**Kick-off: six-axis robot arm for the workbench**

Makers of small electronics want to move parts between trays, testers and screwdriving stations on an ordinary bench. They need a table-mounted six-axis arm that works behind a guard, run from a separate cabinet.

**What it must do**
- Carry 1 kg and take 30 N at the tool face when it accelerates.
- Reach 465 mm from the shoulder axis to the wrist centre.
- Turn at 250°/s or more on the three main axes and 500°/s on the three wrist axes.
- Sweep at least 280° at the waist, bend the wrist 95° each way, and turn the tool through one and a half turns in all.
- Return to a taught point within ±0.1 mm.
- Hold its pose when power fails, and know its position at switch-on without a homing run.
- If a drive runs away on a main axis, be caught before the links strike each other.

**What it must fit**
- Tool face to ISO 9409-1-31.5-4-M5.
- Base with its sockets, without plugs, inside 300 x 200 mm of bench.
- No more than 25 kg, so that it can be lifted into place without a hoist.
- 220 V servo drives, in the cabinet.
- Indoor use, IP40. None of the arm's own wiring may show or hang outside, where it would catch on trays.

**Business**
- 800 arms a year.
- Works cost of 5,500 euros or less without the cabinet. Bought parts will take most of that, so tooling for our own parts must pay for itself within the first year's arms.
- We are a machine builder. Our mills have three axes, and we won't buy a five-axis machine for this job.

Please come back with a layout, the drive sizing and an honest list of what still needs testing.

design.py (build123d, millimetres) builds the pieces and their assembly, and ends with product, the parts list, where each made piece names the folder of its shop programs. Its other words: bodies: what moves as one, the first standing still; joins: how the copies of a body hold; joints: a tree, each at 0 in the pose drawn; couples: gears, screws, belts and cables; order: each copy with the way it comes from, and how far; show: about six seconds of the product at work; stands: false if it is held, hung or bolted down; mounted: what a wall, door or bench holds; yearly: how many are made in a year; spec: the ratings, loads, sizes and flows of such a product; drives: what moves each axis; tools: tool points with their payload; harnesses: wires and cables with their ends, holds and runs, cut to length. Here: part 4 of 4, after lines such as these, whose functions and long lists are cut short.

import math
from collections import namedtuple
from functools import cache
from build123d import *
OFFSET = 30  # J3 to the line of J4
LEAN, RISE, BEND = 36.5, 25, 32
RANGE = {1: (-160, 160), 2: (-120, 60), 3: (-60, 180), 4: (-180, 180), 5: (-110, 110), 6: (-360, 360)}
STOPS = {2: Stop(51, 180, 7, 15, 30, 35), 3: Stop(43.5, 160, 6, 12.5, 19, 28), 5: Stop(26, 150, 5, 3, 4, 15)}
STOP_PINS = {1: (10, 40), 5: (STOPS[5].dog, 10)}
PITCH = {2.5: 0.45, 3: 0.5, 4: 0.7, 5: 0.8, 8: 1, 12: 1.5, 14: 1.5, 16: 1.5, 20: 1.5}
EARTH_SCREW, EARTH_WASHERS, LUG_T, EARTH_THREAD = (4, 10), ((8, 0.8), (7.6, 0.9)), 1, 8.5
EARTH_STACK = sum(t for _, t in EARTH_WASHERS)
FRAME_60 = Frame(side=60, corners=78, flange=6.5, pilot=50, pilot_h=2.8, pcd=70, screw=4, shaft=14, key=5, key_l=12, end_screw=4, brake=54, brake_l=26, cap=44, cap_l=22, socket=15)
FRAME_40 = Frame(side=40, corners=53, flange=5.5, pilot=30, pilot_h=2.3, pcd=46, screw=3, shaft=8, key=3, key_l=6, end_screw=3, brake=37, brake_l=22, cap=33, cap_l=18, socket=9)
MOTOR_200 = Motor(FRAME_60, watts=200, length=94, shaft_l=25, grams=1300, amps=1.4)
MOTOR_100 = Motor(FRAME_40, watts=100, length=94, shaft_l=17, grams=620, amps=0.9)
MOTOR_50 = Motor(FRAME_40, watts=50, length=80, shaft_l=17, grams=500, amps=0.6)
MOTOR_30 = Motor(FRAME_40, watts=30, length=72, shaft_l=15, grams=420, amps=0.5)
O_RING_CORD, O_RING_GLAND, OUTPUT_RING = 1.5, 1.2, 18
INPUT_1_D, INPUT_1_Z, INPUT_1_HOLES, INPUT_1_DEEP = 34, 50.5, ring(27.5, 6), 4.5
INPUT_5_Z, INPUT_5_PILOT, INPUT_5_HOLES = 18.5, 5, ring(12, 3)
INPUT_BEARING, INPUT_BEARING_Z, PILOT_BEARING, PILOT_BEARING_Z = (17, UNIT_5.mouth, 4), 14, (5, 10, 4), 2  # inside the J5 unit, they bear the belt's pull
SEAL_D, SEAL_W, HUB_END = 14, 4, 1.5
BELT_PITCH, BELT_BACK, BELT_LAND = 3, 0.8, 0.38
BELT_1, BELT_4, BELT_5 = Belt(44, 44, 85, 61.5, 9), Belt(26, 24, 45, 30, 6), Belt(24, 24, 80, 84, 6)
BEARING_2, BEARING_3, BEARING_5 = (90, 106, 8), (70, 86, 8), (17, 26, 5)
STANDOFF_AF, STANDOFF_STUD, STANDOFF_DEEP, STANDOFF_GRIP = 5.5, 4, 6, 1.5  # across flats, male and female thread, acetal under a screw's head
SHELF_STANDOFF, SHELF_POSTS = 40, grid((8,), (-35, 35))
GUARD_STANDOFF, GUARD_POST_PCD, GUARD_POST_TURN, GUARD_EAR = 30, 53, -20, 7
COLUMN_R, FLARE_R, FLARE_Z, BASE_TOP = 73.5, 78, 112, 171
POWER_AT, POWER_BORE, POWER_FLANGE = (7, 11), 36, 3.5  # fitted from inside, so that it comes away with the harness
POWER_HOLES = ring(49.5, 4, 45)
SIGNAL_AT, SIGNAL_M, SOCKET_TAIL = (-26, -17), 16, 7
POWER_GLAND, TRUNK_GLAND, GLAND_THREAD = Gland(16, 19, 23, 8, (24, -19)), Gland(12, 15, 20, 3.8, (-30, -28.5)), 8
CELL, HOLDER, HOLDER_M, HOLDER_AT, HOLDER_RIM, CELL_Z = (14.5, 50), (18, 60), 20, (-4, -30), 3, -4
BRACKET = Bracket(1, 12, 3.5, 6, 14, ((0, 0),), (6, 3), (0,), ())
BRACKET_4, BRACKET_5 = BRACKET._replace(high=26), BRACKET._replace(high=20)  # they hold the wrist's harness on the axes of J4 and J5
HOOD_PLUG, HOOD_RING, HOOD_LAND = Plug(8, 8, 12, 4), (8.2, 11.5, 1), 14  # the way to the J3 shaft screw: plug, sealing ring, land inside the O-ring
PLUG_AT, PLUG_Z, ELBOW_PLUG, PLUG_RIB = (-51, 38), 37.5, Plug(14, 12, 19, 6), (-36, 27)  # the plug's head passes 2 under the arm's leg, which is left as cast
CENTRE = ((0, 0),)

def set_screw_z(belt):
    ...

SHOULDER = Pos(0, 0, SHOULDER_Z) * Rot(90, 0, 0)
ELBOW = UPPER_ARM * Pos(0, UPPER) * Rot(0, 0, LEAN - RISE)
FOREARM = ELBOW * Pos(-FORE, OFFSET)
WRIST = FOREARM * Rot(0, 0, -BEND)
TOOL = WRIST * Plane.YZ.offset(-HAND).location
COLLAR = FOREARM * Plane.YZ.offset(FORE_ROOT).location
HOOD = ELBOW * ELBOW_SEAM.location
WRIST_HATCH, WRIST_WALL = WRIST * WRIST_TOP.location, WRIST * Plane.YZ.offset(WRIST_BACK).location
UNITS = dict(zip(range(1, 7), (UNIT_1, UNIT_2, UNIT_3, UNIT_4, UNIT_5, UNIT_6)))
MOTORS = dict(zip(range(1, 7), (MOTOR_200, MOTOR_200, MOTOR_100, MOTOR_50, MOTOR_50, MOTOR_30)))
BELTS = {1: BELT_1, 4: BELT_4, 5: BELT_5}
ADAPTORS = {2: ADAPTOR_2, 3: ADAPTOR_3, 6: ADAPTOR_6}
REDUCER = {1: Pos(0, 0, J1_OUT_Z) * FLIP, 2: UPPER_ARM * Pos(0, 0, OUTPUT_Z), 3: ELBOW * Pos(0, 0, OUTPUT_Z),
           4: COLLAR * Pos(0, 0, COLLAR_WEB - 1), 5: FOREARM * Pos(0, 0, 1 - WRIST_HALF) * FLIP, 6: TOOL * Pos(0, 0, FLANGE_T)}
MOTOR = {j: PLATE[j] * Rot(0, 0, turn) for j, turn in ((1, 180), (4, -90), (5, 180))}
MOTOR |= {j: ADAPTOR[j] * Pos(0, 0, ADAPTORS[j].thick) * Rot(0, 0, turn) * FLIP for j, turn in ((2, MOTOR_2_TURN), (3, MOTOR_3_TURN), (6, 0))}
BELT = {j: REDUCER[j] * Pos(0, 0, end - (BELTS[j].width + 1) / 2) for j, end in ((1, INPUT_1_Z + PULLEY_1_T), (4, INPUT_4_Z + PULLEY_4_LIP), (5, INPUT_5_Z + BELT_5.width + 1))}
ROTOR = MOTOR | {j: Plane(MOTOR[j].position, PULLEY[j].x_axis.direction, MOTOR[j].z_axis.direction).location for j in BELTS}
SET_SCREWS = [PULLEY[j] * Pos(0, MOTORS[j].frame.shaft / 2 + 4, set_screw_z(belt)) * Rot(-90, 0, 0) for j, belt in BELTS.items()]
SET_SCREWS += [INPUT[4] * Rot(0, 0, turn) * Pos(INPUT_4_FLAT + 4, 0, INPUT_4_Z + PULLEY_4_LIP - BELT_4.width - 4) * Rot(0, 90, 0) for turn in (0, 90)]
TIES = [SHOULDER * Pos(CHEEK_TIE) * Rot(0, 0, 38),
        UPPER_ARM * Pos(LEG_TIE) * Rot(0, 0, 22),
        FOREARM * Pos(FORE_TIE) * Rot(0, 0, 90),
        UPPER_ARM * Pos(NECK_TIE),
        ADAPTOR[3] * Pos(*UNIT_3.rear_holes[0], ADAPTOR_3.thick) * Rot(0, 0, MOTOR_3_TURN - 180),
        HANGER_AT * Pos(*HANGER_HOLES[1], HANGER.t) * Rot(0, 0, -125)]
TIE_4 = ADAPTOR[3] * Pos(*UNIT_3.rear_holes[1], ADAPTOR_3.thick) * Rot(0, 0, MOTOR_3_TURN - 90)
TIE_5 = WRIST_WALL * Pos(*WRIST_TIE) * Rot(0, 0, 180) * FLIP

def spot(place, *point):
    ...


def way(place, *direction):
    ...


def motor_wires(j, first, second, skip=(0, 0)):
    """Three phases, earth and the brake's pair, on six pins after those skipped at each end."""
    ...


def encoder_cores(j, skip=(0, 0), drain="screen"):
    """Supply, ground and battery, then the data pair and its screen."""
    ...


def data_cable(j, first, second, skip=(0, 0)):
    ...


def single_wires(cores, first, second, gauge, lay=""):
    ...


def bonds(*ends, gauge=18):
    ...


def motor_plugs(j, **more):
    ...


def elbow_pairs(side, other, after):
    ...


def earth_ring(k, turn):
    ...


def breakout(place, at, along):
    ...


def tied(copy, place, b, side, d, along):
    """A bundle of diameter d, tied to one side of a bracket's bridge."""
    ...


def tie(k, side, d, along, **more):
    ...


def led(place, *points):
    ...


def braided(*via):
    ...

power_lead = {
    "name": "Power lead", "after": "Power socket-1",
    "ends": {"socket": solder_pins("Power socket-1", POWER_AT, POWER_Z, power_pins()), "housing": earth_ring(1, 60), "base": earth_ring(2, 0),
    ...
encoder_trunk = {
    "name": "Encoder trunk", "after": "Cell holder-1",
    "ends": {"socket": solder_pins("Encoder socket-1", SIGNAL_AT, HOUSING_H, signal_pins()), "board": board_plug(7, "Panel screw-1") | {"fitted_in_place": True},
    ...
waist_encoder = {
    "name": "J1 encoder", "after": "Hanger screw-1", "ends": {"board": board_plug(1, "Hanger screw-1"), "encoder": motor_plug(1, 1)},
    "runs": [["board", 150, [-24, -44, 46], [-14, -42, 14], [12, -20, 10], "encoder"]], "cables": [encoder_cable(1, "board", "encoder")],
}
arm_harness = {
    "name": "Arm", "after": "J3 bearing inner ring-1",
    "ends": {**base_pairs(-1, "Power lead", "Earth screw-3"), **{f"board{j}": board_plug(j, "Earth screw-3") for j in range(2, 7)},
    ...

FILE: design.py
# Drawn through J4 and J5 from the elbow; its two motor housings go on afterwards
wrist_harness = {
    "name": "Wrist", "after": "Bracket screw-5",
    "ends": {**elbow_pairs(1, "Arm", "Earth screw-7"), **motor_plugs(5), **motor_plugs(6, after="Cone screw-1"),
             "elbow": earth_ring(7, 180), "forearm": earth_ring(8, 250), "wrist": earth_ring(9, 0),
             "strip": {"by": "strip", "body": "forearm", **breakout(TIES[2], (-BRACKET.heel - 3, BRACKET.wide, BRACKET.high - 2.5), (0, 1, 0))}},
    "holds": {"roll": tied("J4 bracket-1", TIE_4, BRACKET_4, 1, 6, 1), "fork": tie(3, -1, 6, 1), "hand": tied("J5 bracket-1", TIE_5, BRACKET_5, -1, 4.6, -1)},
    "runs": [
        ["motors", 62, *led(ELBOW, (30, 40, -16)), "roll"], ["encoders", 82, *led(ELBOW, (34, 56, -23), (31, 35, -10)), "roll"], ["elbow", 40, "roll"],
        braided("roll", 234, *led(ELBOW, (-20, OFFSET, 0), (-46, OFFSET, 0), (-106, OFFSET, 0)), *led(FOREARM, (114, -10, 20), (95, -23, 39)), "fork"),
        ["fork", 75, *led(FOREARM, (24, -10, 39), (42, 1, 37)), "motor5"], ["fork", 85, *led(FOREARM, (22, -9, 44), (42, 3, 44)), "encoder5"],
        ["fork", 44, *led(FOREARM, (25, -14, 37)), "forearm"],
        braided("fork", BRACKET.wide, "strip", 84, *led(FOREARM, (8, -8, 47), (0, 0, 28)), "hand"),
        ["hand", 68, *led(WRIST, (10, 10, -16), (15, 19, -2)), "wrist"],
        ["hand", 66, *led(WRIST, (7, 12, -16), (-4, 26, -6)), "motor6"], ["hand", 58, *led(WRIST, (7, 12, -16), (2, 24, -7)), "encoder6"],
    ],
    "wires": bonds("elbow", "forearm", "wrist", gauge=20) + motor_wires(5, "motors", "motor5") + motor_wires(6, "motors", "motor6", (6, 0))
    + single_wires(encoder_cores(5)[:3], "encoders", "encoder5", 28) + single_wires(encoder_cores(6, (6, 0))[:3], "encoders", "encoder6", 28)
    + single_wires(encoder_cores(6, drain="black")[3:], "strip", "encoder6", 30, "twisted "),
    "cables": [data_cable(5, "encoders", "encoder5"), data_cable(6, "encoders", "strip", (6, 0))],
}

# Pieces

RED, BLACK, SATIN = "#d4142a paint", "#26292e paint", "#26292e plastic"
MADE = {  # the foundry heat-treats the castings to T6, for which no step is listed
    ("aluminium A356", BLACK): ["Base", "Connector housing"],
    ("aluminium A356", RED): ["Shoulder", "Shoulder cheek", "Arm drive half", "Arm cable half", "Elbow housing", "Forearm", "Wrist body"],
    ("ABS V0", SATIN): ["Shoulder cover", "Oval cap", "Arm cable cover", "Arm drive cover", "Elbow cover", "Forearm cover"],
    ("aluminium 6061-T6", BLACK): ["Collar", "Nose cone"],
    ("aluminium 6061-T6", "aluminium"): ["J6 adaptor", "J1 pulley", "J4 pulley", "J5 pulley"],
    ("aluminium 5052-H32", BLACK): ["Rear panel"],
    ("steel DC01", BLACK): ["Bottom cover", "Shoulder lid", "Wrist lid"],
    ("steel DC01", "zinc steel"): ["Cable hanger", "Tie bracket", "J4 bracket", "J5 bracket"],
    ("mild steel S235", "zinc steel"): ["Waist motor plate", "Wrist motor plate"],
    ("steel C45", "blackened steel"): ["J2 adaptor", "J3 adaptor", "Wrist axle", "Tool flange"],
    ("acetal (POM)", "white plastic"): ["J1 cable tube", "J2 liner", "J3 liner", "J2 shelf", "J3 guard"],
    ("TPU", "#d9a520 plastic"): ["J1 buffer", "J2 stop pad", "J3 stop pad", "J5 stop pad"],
    ("stainless steel 303", "stainless steel"): ["J4 cable tube"],
    ("foam", "black rubber"): ["Forearm gasket"],
    ("FR4", "green"): ["Encoder board"],
}
STANDARD = {  # screws of joints and drives are class 12.9 and set with threadlocker, which is not listed as a join
    "ISO4762 M2.5x8": ["J5 pulley screw"], "ISO4762 M2.5x12": ["J5 reducer screw", "J6 reducer screw"], "ISO4762 M2.5x35": ["Cone screw"],
    "ISO4762 M3x6": ["Bracket screw", "Lid screw", "Standoff screw"],
    "ISO4762 M3x8": ["Hanger screw", "Socket screw", "Tube screw", "Shoulder cover screw", "Elbow cover screw", "Axle screw", "J5 output screw", "J6 output screw", "J3 shaft screw", "J6 shaft screw"],
    "ISO4762 M3x10": ["Board screw", "Housing screw", "Small motor screw", "J4 output screw", "Adaptor screw"],
    "ISO4762 M3x12": ["Arm cover screw", "J4 reducer screw"], "ISO4762 M3x16": ["J1 reducer screw", "J1 pulley screw"],
    "ISO4762 M4x8": ["Wrist plate screw"], "ISO4762 M4x10": ["Panel screw", "J2 shaft screw"],
    "ISO4762 M4x12": ["Large motor screw", "J3 output screw"], "ISO4762 M4x14": ["J1 output screw", "Collar screw"], "ISO4762 M4x16": ["J2 reducer screw", "J3 reducer screw"],
    "ISO4762 M4x40": ["Drum screw"], "ISO4762 M5x12": ["Waist plate screw", "J2 output screw"], "ISO4762 M5x20": ["Cheek screw"],
    "ISO4762 M5x50": ["Neck screw"], "ISO4762 M5x55": ["Fork screw"],
    "ISO7380 M3x6": ["Bottom cover screw"], "ISO7380 M3x10": ["Forearm cover screw"],
    "ISO4026 M3x4": ["Set screw"], "TAPPING 2.2x9.5": ["Oval cap screw"], "ISO2338 6x16": ["Dowel"], "ISO2338 3x6": ["Clocking pin"],
    f"ORING {OUTPUT_RING}x{O_RING_CORD}": ["Output O-ring"],
} | {f"ORING {UNITS[j].mouth + 2}x{O_RING_CORD}": [f"J{j} O-ring"] for j in ADAPTORS}
GEARING = {1: ("hollow-shaft unit 20", 80, (830, 19, 190, 170)), 2: ("cup unit 20", 100, (650, 18, 160, 135)), 3: ("cup unit 17", 80, (430, 12, 110, 68)),
           4: ("hollow-shaft unit 11", 50, (205, 1.5, 45, 43)), 5: ("flat unit 11 with input flange on two bearings", 50, (100, 1.5, 36, 30)),
           6: ("flat unit 11", 50, (95, 1.5, 39, 25))}  # kind, ratio, grams of housing, rollers, cup and cam


def bought(name, material, finish, grams, *threads, **more):
    return {"bought": name, "material": material, "finish": finish, "grams": round(grams, 1), **({"threads": list(threads)} if threads else {}), **more}


def thread(m, start, end, male=False):
    return {"male": male, "d": m, "pitch": PITCH[m], "from": list(start), "to": list(end)}


def threads(m, points, z0, z1):
    return [thread(m, (*at, z0), (*at, z1)) for at in points]


pieces = {name: {"folder": name.lower().replace(" ", "_"), "material": material, "finish": finish} for (material, finish), names in MADE.items() for name in names}
pieces |= {name: {"bought": size} for size, names in STANDARD.items() for name in names}
for outside in ("Panel", "Housing", "Lid", "Cheek", "Shoulder cover", "Neck", "Arm cover", "Elbow cover", "Forearm cover", "Oval cap"):
    pieces[f"{outside} screw"]["finish"] = "nickel"
for m in (MOTOR_200, MOTOR_100, MOTOR_50, MOTOR_30):
    hold = " holding 0.26 N m or more" if m == MOTOR_200 else ""  # the weight on J2, 26 N m, through its ratio of 100
    sold = (f"AC servo motor {m.watts} W 220 V, {m.frame.side} frame, 3000 to 6000 rpm, with 24 V brake{hold} and 17-bit absolute encoder; "
            f"short build for robots, {m.length} long, shaft {m.frame.shaft} x {m.shaft_l}")
    pieces |= {f"Servo {m.watts} W stator": bought(sold, "steel", "black paint", 0.5 * m.grams),
               f"Servo {m.watts} W rotor": bought(sold, "steel", "bright steel", 0.2 * m.grams, *threads(m.frame.end_screw, CENTRE, m.shaft_l, m.shaft_l - 2.5 * m.frame.end_screw)),
               f"Servo {m.watts} W brake": bought(sold, "steel", "grey steel", 0.25 * m.grams),
               f"Servo {m.watts} W encoder": bought(sold, "PBT-GF30", "dark grey plastic", 0.05 * m.grams)}
for j, (kind, ratio, grams) in GEARING.items():
    sold, u = f"strain wave reducer, {kind}, {ratio} to 1, with crossed roller bearing", UNITS[j]
    face = {1: threads(3, INPUT_1_HOLES, INPUT_1_Z, INPUT_1_Z - INPUT_1_DEEP), 5: threads(2.5, INPUT_5_HOLES, INPUT_5_Z, INPUT_5_Z - 5)}.get(j, [])
    pieces |= {f"J{j} reducer housing": bought(sold, "alloy steel", "grey steel", grams[0], *threads(3, u.rear_holes, u.length, u.length - 7)),
               f"J{j} crossed rollers": bought(sold, "bearing steel", "bright steel", grams[1]),
               f"J{j} flexspline": bought(sold, "alloy steel", "bright steel", grams[2], *threads(u.out_screw, u.out_holes, 0, u.out_deep)),
               f"J{j} wave generator": bought(sold, "bearing steel", "bright steel", grams[3], *face)}
for j, size, grams in ((2, BEARING_2, 110), (3, BEARING_3, 90), (5, BEARING_5, 8), ("5 input", INPUT_BEARING, 4), ("5 pilot", PILOT_BEARING, 1.2)):
    sold = "thin section ball bearing {} x {} x {}, sealed, clearance C3".format(*size) if j in UNITS else pieces["J5 flexspline"]["bought"]
    pieces |= {f"J{j} bearing {part}": bought(sold, "bearing steel", "ground steel", share * grams) for part, share in (("inner ring", 0.43), ("outer ring", 0.49), ("balls", 0.08))}
for j, belt in BELTS.items():
    pieces[f"J{j} belt"] = bought(f"timing belt HTD 3M, {belt.width} wide, endless, {belt.teeth * BELT_PITCH} long", "rubber", "black rubber", belt.teeth * belt.width / 150, flexible=True)
for size, belt, f, grams in (("Large", BELT_1, FRAME_60, 40), ("Small", BELT_5, FRAME_40, 10)):
    hub = thread(3, (0, f.shaft / 2 + 4, set_screw_z(belt)), (0, f.shaft / 2, set_screw_z(belt)))
    pieces[f"{size} motor pulley"] = bought(f"timing pulley HTD 3M, {belt.motor} teeth, {belt.width} mm belt, bore {f.shaft}, keyway", "aluminium 6061", "aluminium", grams, hub)
    pieces[f"{size} key"] = bought(f"parallel key DIN6885 A {f.key} x {f.key} x {f.key_l}", "steel C45", "bright steel", f.key ** 2 * f.key_l / 140)
pieces |= {f"J{j} lip seal": bought(f"rotary shaft seal {SEAL_D} x {ADAPTORS[j].seal} x {SEAL_W}", "rubber NBR", "black rubber", 2) for j in (2, 3)}
for j, (d, length) in STOP_PINS.items():
    pieces[f"J{j} stop pin"] = bought(f"hardened dowel pin {d} m6 x {length}, steel, ISO 8734", "hardened steel, 60 HRC", "ground steel", d ** 2 * length / 162)
for name, gland, grips, grams in (("Power", POWER_GLAND, "4.5 to 10", 6), ("Trunk", TRUNK_GLAND, "3.5 to 7", 4)):
    pieces[f"{name} gland"] = bought(f"cable gland M{gland.m} x 1.5, cable {grips} mm, nylon", "PA6", "black plastic", grams, thread(gland.m, (0, 0, 0), (0, 0, -GLAND_THREAD), male=True))
for name, length, grams in (("Shelf", SHELF_STANDOFF, 8.8), ("Guard", GUARD_STANDOFF, 6.6)):
    pieces[f"{name} standoff"] = bought(f"male-female hexagon standoff M3 x {length} + {STANDOFF_STUD}, {STANDOFF_AF} across flats, brass", "brass", "brass", grams,
                                        thread(3, (0, 0, 0), (0, 0, -STANDOFF_STUD), male=True), *threads(3, CENTRE, length, length - STANDOFF_DEEP))
CELL_HOLDER = "panel-mount holder for one AA cell, M20x1.5, with screw cap and leads"
pieces |= {
    "Earth screw": bought("socket head screw M4x10 with captive spring washer DIN 127 B and plain washer, steel 8.8", "steel", "zinc steel", 2,
                          thread(EARTH_SCREW[0], (0, 0, 0), (0, 0, EARTH_STACK - EARTH_SCREW[1]), male=True)),
    "Hood plug": bought("screw plug DIN908 M8x1, steel, hexagon socket 4", "mild steel S235", "zinc steel", 5.1, thread(HOOD_PLUG.m, (0, 0, 0), (0, 0, -HOOD_PLUG.length), male=True)),
    "Hood plug ring": bought("flat sealing ring DIN 7603 8 x 11.5 x 1, copper, for M8", "copper, annealed", "copper", 0.45),
    "Access plug": bought("ribbed push-in plug for a 6.5 mm hole, head 9, polyethylene", "LDPE", "#d4142a plastic", 0.2),
    "Axle bush": bought("flanged plain bush 10 x 12 x 15, flange 18, plastic", "filled pa6 with solid lubricant", "dark grey plastic", 1),
    "Elbow plug": bought("screw plug DIN908 M14x1.5, steel, hexagon socket 6", "mild steel S235", "zinc steel", 18.3, thread(ELBOW_PLUG.m, (0, 0, 0), (0, 0, -ELBOW_PLUG.length), male=True)),
    "Power socket": bought("circular flange socket for rear mounting, 37 pins, 400 V 7 A", "aluminium", "nickel", 70, *threads(3, POWER_HOLES, 0, -POWER_FLANGE)),
    "Encoder socket": bought("panel socket M12, 17 pins, 30 V 1.5 A, front mount M16x1.5", "brass", "#6a55b0 plastic", 18, thread(SIGNAL_M, (0, 0, 0), (0, 0, -SOCKET_TAIL), male=True)),
    "Backup cell": bought("primary lithium cell ER14505 3.6 V, size AA", "steel", "#7a4fb5 plastic", 19),
    "Cell holder": bought(CELL_HOLDER, "PA6", "black plastic", 10, thread(HOLDER_M, (0, 0, 0), (0, 0, -SOCKET_TAIL), male=True), thread(16, (0, 0, HOLDER_RIM), (0, 0, CELL_Z))),
    "Cell cap": bought(CELL_HOLDER, "PA6", "black plastic", 3, thread(16, (0, 0, HOLDER_RIM), (0, 0, CELL_Z), male=True)),
    "Board spacer": bought("round spacer M3 x 5, bore 3.2, outside 6, brass, nickel plated", "brass", "nickel", 0.9),
}

# Bodies and order of assembly


def copies(name, last=1, first=1):
    return [f"{name}-{k}" for k in range(first, last + 1)]


def ones(*names):
    return [f"{name}-1" for name in names]


def servo(j, *parts):
    return [f"Servo {MOTORS[j].watts} W {part}-{2 if j in (2, 5) else 1}" for part in parts or ("stator", "rotor", "brake", "encoder")]


def motor_screws(j):
    return copies("Large motor screw", 4 * j, 4 * j - 3) if j < 3 else copies("Small motor screw", 4 * j - 8, 4 * j - 11)


def motor_key(j):
    return f"Large key-{j}" if j < 3 else f"Small key-{j - 2}"


def motor_pulley(j):
    """The pulley and its set screw."""
    return ["Large motor pulley-1", "Set screw-1"] if j == 1 else [f"Small motor pulley-{j - 3}", f"Set screw-{j - 2}"]


def reducer(j):
    return ones(*(f"J{j} {part}" for part in ("reducer housing", "crossed rollers", "flexspline", "wave generator"))) + (bearing("5 input") + bearing("5 pilot")) * (j == 5)


def bearing(j):
    return ones(*(f"J{j} bearing {part}" for part in ("inner ring", "outer ring", "balls")))


def reducer_screws(j):
    return copies(f"J{j} reducer screw", 4 if j == 6 else len(UNITS[j].holes))


def output_screws(j):
    return copies(f"J{j} output screw", len(UNITS[j].out_holes))


def drive_case(j):
    """What stands still of a joint's motor and reducer."""
    between = ones(f"J{j} belt") if j in BELTS else ones(f"J{j} adaptor", f"J{j} O-ring")
    return reducer(j)[:2] + reducer_screws(j) + servo(j, "stator", "brake", "encoder") + motor_screws(j) + between


def drive_output(j):
    return [f"J{j} flexspline-1", f"Clocking pin-{j}"] + output_screws(j) + [f"Output O-ring-{j - 1}"] * (j in (2, 3))


bodies = {
    "base": ones("Base") + drive_case(1),
    "shoulder": ones("Shoulder", "Shoulder cheek", "J1 stop pin", "J1 cable tube", "Shoulder lid", "Tie bracket", "Bracket screw", "Dowel") + copies("Lid screw", 4)
    + copies("Cheek screw", 4) + copies("Shoulder cover", 2) + copies("Shoulder cover screw", 10) + copies("Oval cap", 2) + copies("Oval cap screw", 4)
    + copies("J2 stop pad", 2) + copies("Tube screw", 2) + ["Earth screw-4"] + drive_output(1) + drive_output(2) + bearing(2)[1:],
    "upper arm": ones("Arm drive half", "Arm cable half", "Arm cable cover", "Arm drive cover", "J2 lip seal", "J2 liner") + copies("Dowel", 3, 2) + copies("Neck screw", 2) + copies("Fork screw", 2)
    + copies("Drum screw", 2) + copies("Arm cover screw", 10) + copies("Adaptor screw", 4) + ["Tie bracket-2", "Tie bracket-4", "Bracket screw-2", "Bracket screw-4"]
    + copies("Shelf standoff", 2) + copies("Standoff screw", 2)
    + ones("J2 shelf", "Hood plug", "Hood plug ring") + ["Earth screw-5"] + copies("J3 stop pad", 2) + drive_case(2) + drive_output(3) + bearing(2)[:1] + bearing(3)[1:],
    "elbow": ones("Elbow housing", "Elbow plug", "Elbow cover", "Wrist motor plate", "J3 lip seal", "J3 liner") + copies("Elbow cover screw", 4) + copies("Wrist plate screw", 2)
    + copies("Adaptor screw", 8, 5) + ["Tie bracket-5", "J4 bracket-1", "J3 guard-1", "Guard standoff-1", "Standoff screw-3"] + copies("Earth screw", 7, 6) + drive_case(3) + drive_case(4) + bearing(3)[:1],
    "forearm": ones("Forearm", "Collar", "J4 cable tube", "Wrist axle", "Axle bush", "J5 stop pin") + copies("Collar screw", 4) + copies("Forearm gasket", 2) + copies("Forearm cover", 2)
    + copies("Forearm cover screw", 12) + copies("Axle screw", 4) + copies("Wrist plate screw", 4, 3) + ["Wrist motor plate-2", "Tie bracket-3", "Bracket screw-3", "Earth screw-8", "Clocking pin-7"]
    + copies("Access plug", 6) + drive_output(4) + drive_case(5) + bearing(5)[:1] + bearing("5 input")[1:] + bearing("5 pilot")[1:],
    "wrist": ones("Wrist body", "Nose cone", "Wrist lid") + copies("Lid screw", 8, 5) + copies("Cone screw", 4) + copies("J5 stop pad", 2) + ["J5 bracket-1", "Bracket screw-5", "Earth screw-9"]
    + drive_output(5) + drive_case(6) + bearing(5)[1:],
    "flange": ones("Tool flange") + drive_output(6),
    "J1 input": ones("J1 wave generator", "J1 pulley") + copies("J1 pulley screw", 6),
    "J4 input": ones("J4 wave generator", "J4 pulley") + copies("Set screw", 5, 4),
    "J5 input": ones("J5 wave generator", "J5 pulley") + copies("J5 pulley screw", 3) + bearing("5 input")[:1] + bearing("5 pilot")[:1],
}
bodies |= {f"J{j} rotor": servo(j, "rotor") + [motor_key(j)] + (motor_pulley(j) if j in BELTS else ones(f"J{j} wave generator", f"J{j} shaft screw")) for j in UNITS}

UP, DOWN, NEAR, FAR, BEHIND, AHEAD = [0, 0, 1], [0, 0, -1], [0, -1, 0], [0, 1, 0], [1, 0, 0], [-1, 0, 0]


def put(names, side=None, travel=30):
    names = [names] if isinstance(names, str) else names
    return {"put": names, "from": side, "travel": travel} if side else {"put": names}


def put_by(name, *moves):
    """A piece that goes in by several straight moves: (direction, length), from its place outward."""
    return {"put": [name], "path": [[round(v * length, 2) for v in direction] for direction, length in moves]}


def group(name, *steps):
    return {"group": name, "steps": list(steps)}


def out_of(place):
    return way(place, 0, 0, -1)


def belted_motor(j, plate, *more):
    front, screw = way(MOTOR[j]), SET_SCREWS[list(BELTS).index(j)]
    return group(f"J{j} motor", put(servo(j)), put(plate, front), put(motor_screws(j), out_of(MOTOR[j]), 110), put(motor_key(j), way(ROTOR[j], 1, 0, 0), 45),
                 put(motor_pulley(j)[0], front), put(motor_pulley(j)[1], way(screw), 45), *more)


def direct_motor(j):
    front = way(MOTOR[j])
    more = [put(f"J{j} lip seal-1", front)] * (j != 6) + [put(name, out_of(MOTOR[j]), 90) for name in ("Guard standoff-1", "J3 guard-1", "Standoff screw-3")] * (j == 3)
    return group(f"J{j} motor", put(servo(j)), put(f"J{j} adaptor-1", front), put(motor_screws(j), out_of(MOTOR[j]), 110), *more,
                 put_by(motor_key(j), (way(ROTOR[j], 1, 0, 0), 4), (front, 30)))


def belt_on(j):
    """The endless belt is slipped over its pulleys while the motor is slid in, and tightened by sliding it back; "threaded" is"""
    return {"put": [f"J{j} belt-1"], "in_place": "threaded"}


def pinned_reducer(j, *more):
    return group(f"J{j} reducer", put(reducer(j)), put(f"Clocking pin-{j}", out_of(REDUCER[j])), *more)


# The harnesses pass inside the belts of J1 and J4. For a new belt they are unplugged in the base or under the elbow's cover, and it goes on over their plugs.
order = [
    put("Base-1"), pinned_reducer(1), put("@J1 reducer", UP, 70), put(reducer_screws(1), UP, 45), put(copies("J1 buffer", 2), UP, 45),
    put("J1 pulley-1", DOWN, 130), put(copies("J1 pulley screw", 6), DOWN, 130),
    belted_motor(1, "Waist motor plate-1"), put("@J1 motor", DOWN, 130), belt_on(1), put(copies("Waist plate screw", 4), DOWN, 120),
    group("hanger", put("Cable hanger-1"), put(copies("Board spacer", 4), AHEAD), put("Encoder board-1", AHEAD), put(copies("Board screw", 4), AHEAD)),
    put("@hanger", DOWN, 110), put("Tie bracket-6", DOWN, 110), put(copies("Hanger screw", 2), DOWN, 110),
    group("panel", put("Rear panel-1"), put("Power gland-1", BEHIND), put("Trunk gland-1", AHEAD)),
    group("connector", put("Power socket-1"), put("Connector housing-1", BEHIND, 80), put(copies("Socket screw", 4), BEHIND), put("Earth screw-1", AHEAD),
          put("Encoder socket-1", BEHIND), put("Cell holder-1", BEHIND, 70), put("@panel", AHEAD, 45), put(copies("Housing screw", 4), BEHIND, 80)),
    put("@connector", BEHIND, 50), put(copies("Panel screw", 6), BEHIND, 80), put("Earth screw-2", DOWN),

    group("shoulder", put("Shoulder-1"), put("J1 stop pin-1", DOWN), put("Dowel-1", NEAR), put(copies("J2 stop pad", 2), NEAR, 100)),
    put("@shoulder", UP), put(output_screws(1), UP, 200), put("J1 cable tube-1", UP, 260), put(copies("Tube screw", 2), UP, 200),
    put("Shoulder lid-1", UP, 150), put(copies("Lid screw", 4), UP, 150),

    direct_motor(2), pinned_reducer(2),
    group("upper arm", put("Arm drive half-1"), put(copies("Dowel", 3, 2) + copies("J3 stop pad", 2), NEAR, 60),
          put("Tie bracket-4", NEAR, 50), put("Bracket screw-4", NEAR, 50),
          put("@J2 reducer", FAR, 50), put(reducer_screws(2), FAR, 50), put("J2 O-ring-1", NEAR, 50),
          put("@J2 motor", NEAR, 70), put(copies("Adaptor screw", 4), NEAR, 120), put(copies("Shelf standoff", 2), NEAR, 70),
          put("J2 shelf-1", NEAR, 70), put(copies("Standoff screw", 2), NEAR, 70), put("J2 shaft screw-1", FAR)),
    put("Output O-ring-1", NEAR, 120), put("@upper arm", NEAR, 120), put(output_screws(2), FAR),

    pinned_reducer(4, put("J4 pulley-1", way(COLLAR)), put("Set screw-4", way(SET_SCREWS[3])), put("Set screw-5", way(SET_SCREWS[4]))),
    belted_motor(4, "Wrist motor plate-1", belt_on(4)),  # the belt goes in on the motor's pulley; its tension is read through the plug's hole
    direct_motor(3),
    pinned_reducer(3, put("J3 O-ring-1", NEAR), put("@J3 motor", NEAR), put(["Tie bracket-5", "J4 bracket-1"], NEAR, 110), put(copies("Adaptor screw", 8, 5), NEAR, 120),
                   put("J3 shaft screw-1", FAR)),
    group("forearm", put("Forearm-1"), put("Clocking pin-7", way(COLLAR)), group("collar", put("Collar-1"), put("J4 cable tube-1", out_of(COLLAR), 60)), put("@collar", way(COLLAR)),
          put(copies("Collar screw", 4), way(COLLAR), 60)),
    group("elbow", put("Elbow housing-1"), put("J3 liner-1", NEAR), put("@J4 reducer", out_of(COLLAR), 50), put(reducer_screws(4), out_of(COLLAR)),
          put("@forearm", out_of(COLLAR), 60), put(output_screws(4), out_of(COLLAR), 190), put(copies("Access plug", 6), out_of(COLLAR), 100),  # straight through the empty fork
          put_by("@J4 motor", (way(COLLAR, -1, 0, 0), 3), (way(COLLAR), 130)), put(copies("Wrist plate screw", 2), way(COLLAR), 120),
          put("@J3 reducer", FAR, 120), put(reducer_screws(3), FAR, 45), put("Elbow plug-1", NEAR)),
    put("Output O-ring-2", NEAR, 120), put("@elbow", NEAR, 160), put(output_screws(3), FAR), put("Hood plug ring-1", FAR), put("Hood plug-1", FAR), put(bearing(3), NEAR, 50),
    group("cable half", put("Arm cable half-1"), put("J2 liner-1", NEAR)),
    put("@cable half", NEAR, 90), put(copies("Neck screw", 2) + copies("Fork screw", 2) + copies("Drum screw", 2), NEAR, 100),
    put(bearing(2), NEAR, 50), put("Shoulder cheek-1", NEAR, 60), put(copies("Cheek screw", 4), NEAR, 70),
    put(copies("Tie bracket", 2), NEAR, 60), put(copies("Bracket screw", 2) + copies("Earth screw", 5, 4), NEAR, 60), put("Earth screw-3", DOWN), put("Earth screw-6", way(HOOD)),

    group("wrist", put("Wrist body-1"), put(copies("J5 stop pad", 2), FAR)), put("@wrist", out_of(COLLAR), 90), put("J5 stop pin-1", FAR, 60),
    pinned_reducer(5), put("@J5 reducer", FAR, 60), put(reducer_screws(5), FAR, 60), put(output_screws(5), NEAR, 120),
    group("wrist axle", put("Wrist axle-1"), put(bearing(5), FAR), put("Axle bush-1", NEAR)), put("@wrist axle", NEAR, 70), put(copies("Axle screw", 4), NEAR, 70),
    put("J5 pulley-1", FAR, 50), put(copies("J5 pulley screw", 3), FAR, 50),
    belted_motor(5, "Wrist motor plate-2"), put("@J5 motor", FAR, 140), belt_on(5), put(copies("Wrist plate screw", 4, 3), FAR, 60),
    put("Tie bracket-3", NEAR, 60), put("Bracket screw-3", NEAR, 60), put("J5 bracket-1", out_of(TOOL), 110), put("Bracket screw-5", out_of(TOOL), 110),
    put("Earth screw-7", way(HOOD)), put("Earth screw-8", NEAR, 60), put("Earth screw-9", out_of(TOOL), 110),

    direct_motor(6),
    pinned_reducer(6, put("J6 O-ring-1", way(TOOL)), put("@J6 motor", way(TOOL)), put(reducer_screws(6) + ones("J6 shaft screw"), out_of(TOOL))),
    put("@J6 reducer", out_of(TOOL), 90), put("Nose cone-1", out_of(TOOL), 40), put(copies("Cone screw", 4), out_of(TOOL), 50),
    put("Tool flange-1", out_of(TOOL)), put(output_screws(6), out_of(TOOL)),
    put("Wrist lid-1", way(WRIST_HATCH)), put(copies("Lid screw", 8, 5), way(WRIST_HATCH)),
    put("Backup cell-1", BEHIND, 70), put("Cell cap-1", BEHIND),

    put("Bottom cover-1", DOWN), put(copies("Bottom cover screw", 6), DOWN),
    put("Elbow cover-1", way(HOOD), 60), put(copies("Elbow cover screw", 4), way(HOOD), 60),
]
for k, (side, arm_cover) in enumerate(((NEAR, "Arm cable cover-1"), (FAR, "Arm drive cover-1")), 1):
    order += [put(f"Forearm gasket-{k}", side, 40), put([f"Shoulder cover-{k}", arm_cover, f"Forearm cover-{k}"], side, 40),
              put(copies("Shoulder cover screw", 5 * k, 5 * k - 4) + copies("Arm cover screw", 5 * k, 5 * k - 4) + copies("Forearm cover screw", 6 * k, 6 * k - 5), side, 50),
              put(f"Oval cap-{k}", side), put(copies("Oval cap screw", 2 * k, 2 * k - 1), side)]

# Axes and drives

LINKS = ["base", "shoulder", "upper arm", "elbow", "forearm", "wrist", "flange"]
CARRIER = {1: "base", 2: "upper arm", 3: "elbow", 4: "elbow", 5: "forearm", 6: "wrist"}
AXES = {  # place, direction, angle as drawn, degrees a second, rated and peak N m
    1: (Location(), UP, 0, 324, 32, 74),
    2: (SHOULDER, FAR, LEAN, 297, 40, 82),
    3: (ELBOW, FAR, RISE - LEAN, 337, 18, 43),
    4: (COLLAR, out_of(COLLAR), 0, 562, 3.5, 8.3),
    5: (WRIST, FAR, BEND, 600, 3.5, 8.3),
    6: (TOOL, out_of(TOOL), 0, 600, 3.2, 8.3),
}
joints, couples, drives = [], [], []
for j, (place, axis, drawn, speed, rated, peak) in AXES.items():
    name, ratio, (low, high) = f"J{j}", GEARING[j][1], RANGE[j]
    joints.append({"name": name, "type": "hinge", "on": LINKS[j - 1], "moves": LINKS[j], "at": spot(place, 0, 0, BASE_TOP * (j == 1)), "axis": axis, "range": [low - drawn, high - drawn]})
    joints.append({"name": f"{name} motor", "type": "hinge", "on": CARRIER[j], "moves": f"{name} rotor", "at": spot(MOTOR[j], 0, 0, 0), "axis": axis})
    drives.append({"joint": name, "by": servo(j, "stator", "rotor"), "rated": rated, "peak": peak, "speed": speed, "brake": True})
    couples.append({"follows": f"{name} input" if j in BELTS else f"{name} motor", "drive": name, "ratio": ratio if CARRIER[j] == LINKS[j] else -ratio,
                    "between": ones(f"{name} wave generator", f"{name} flexspline"), "unit": True})
    if j in BELTS:
        joints.append({"name": f"{name} input", "type": "hinge", "on": CARRIER[j], "moves": f"{name} input", "at": spot(BELT[j], 0, 0, 0), "axis": axis})
        couples.append({"follows": f"{name} motor", "drive": f"{name} input", "between": [motor_pulley(j)[0], f"{name} pulley-1"], "belt": f"{name} belt-1"})

pressed = [("Dowel-1", "Shoulder-1"), ("Dowel-2", "Arm drive half-1"), ("Dowel-3", "Arm drive half-1"), ("Clocking pin-7", "Forearm-1"),
           ("J1 stop pin-1", "Shoulder-1"), ("J1 buffer-1", "Base-1"), ("J1 buffer-2", "Base-1"), ("J5 stop pin-1", "Forearm-1"),
           ("Axle bush-1", "Wrist axle-1"), ("J4 cable tube-1", "Collar-1"), ("J2 lip seal-1", "J2 adaptor-1"), ("J3 lip seal-1", "J3 adaptor-1"),
           (bearing(2)[0], "Arm cable half-1"), (bearing(3)[0], "Elbow housing-1"), (bearing(5)[0], "Wrist axle-1")]
pressed += [(motor_key(j), *servo(j, "rotor")) for j in UNITS]
pressed += [(plug, "Forearm-1") for plug in copies("Access plug", 6)]
snapped = [("J2 liner-1", "Arm cable half-1"), ("J3 liner-1", "Elbow housing-1")]
glued = [(pad, link) for j, link in zip(STOPS, ones("Shoulder", "Arm drive half", "Wrist body")) for pad in copies(f"J{j} stop pad", 2)]
glued += [(f"Clocking pin-{j}", f"J{j} flexspline-1") for j in UNITS]  # anaerobic retaining compound; the output screws carry the torque

product = {
    "name": "Six-axis table robot arm, 1 kg, 465 mm",
    "yearly": 800,
    "pieces": pieces,
    "bodies": bodies,
    "joins": [[a, b, "press"] for a, b in pressed] + [[a, b, "snap"] for a, b in snapped] + [[a, b, "glue"] for a, b in glued],
    "joints": joints,
    "couples": couples,
    "drives": drives,
    "tools": [{"on": "Tool flange-1", "at": spot(TOOL, 0, 0, 0), "payload_kg": 1}],
    "harnesses": [power_lead, encoder_trunk, waist_encoder, arm_harness, wrist_harness],
    "order": order,
    "stands": False,
    "mounted": ["Base-1"],
    "show": [
        {"move": {"J1": -35, "J2": -55, "J3": 5, "J5": -97}, "seconds": 1.1},
        {"move": {"J2": -80, "J3": -8, "J5": -59, "J6": 90}, "seconds": 0.7},
        {"move": {"J2": -55, "J3": 5, "J5": -97}, "seconds": 0.6},
        {"move": {"J1": 45, "J2": -25, "J3": 25, "J4": 180, "J5": -80, "J6": -180}, "seconds": 1.2},
        {"move": {"J1": 130, "J2": -55, "J3": 5, "J4": 0, "J5": -97, "J6": 0}, "seconds": 1.2},
        {"move": {"J2": -80, "J3": -8, "J5": -59, "J6": 180}, "seconds": 0.7},
        {"move": {"J1": 0, "J2": 0, "J3": 0, "J5": 0, "J6": 0}, "seconds": 1.3},
    ],
    "spec": {"grams": 21000,
             "volts": 220, "watts": sum(motor.watts for motor in MOTORS.values()), "ip": 40, "mates": [["Tool flange-1", "PCD 31.5"]],
             "loads": [{"on": "Tool flange-1", "newtons": 30, "way": DOWN, "at": spot(TOOL, 0, 0, 0)}]},  # the payload at 3 g
}
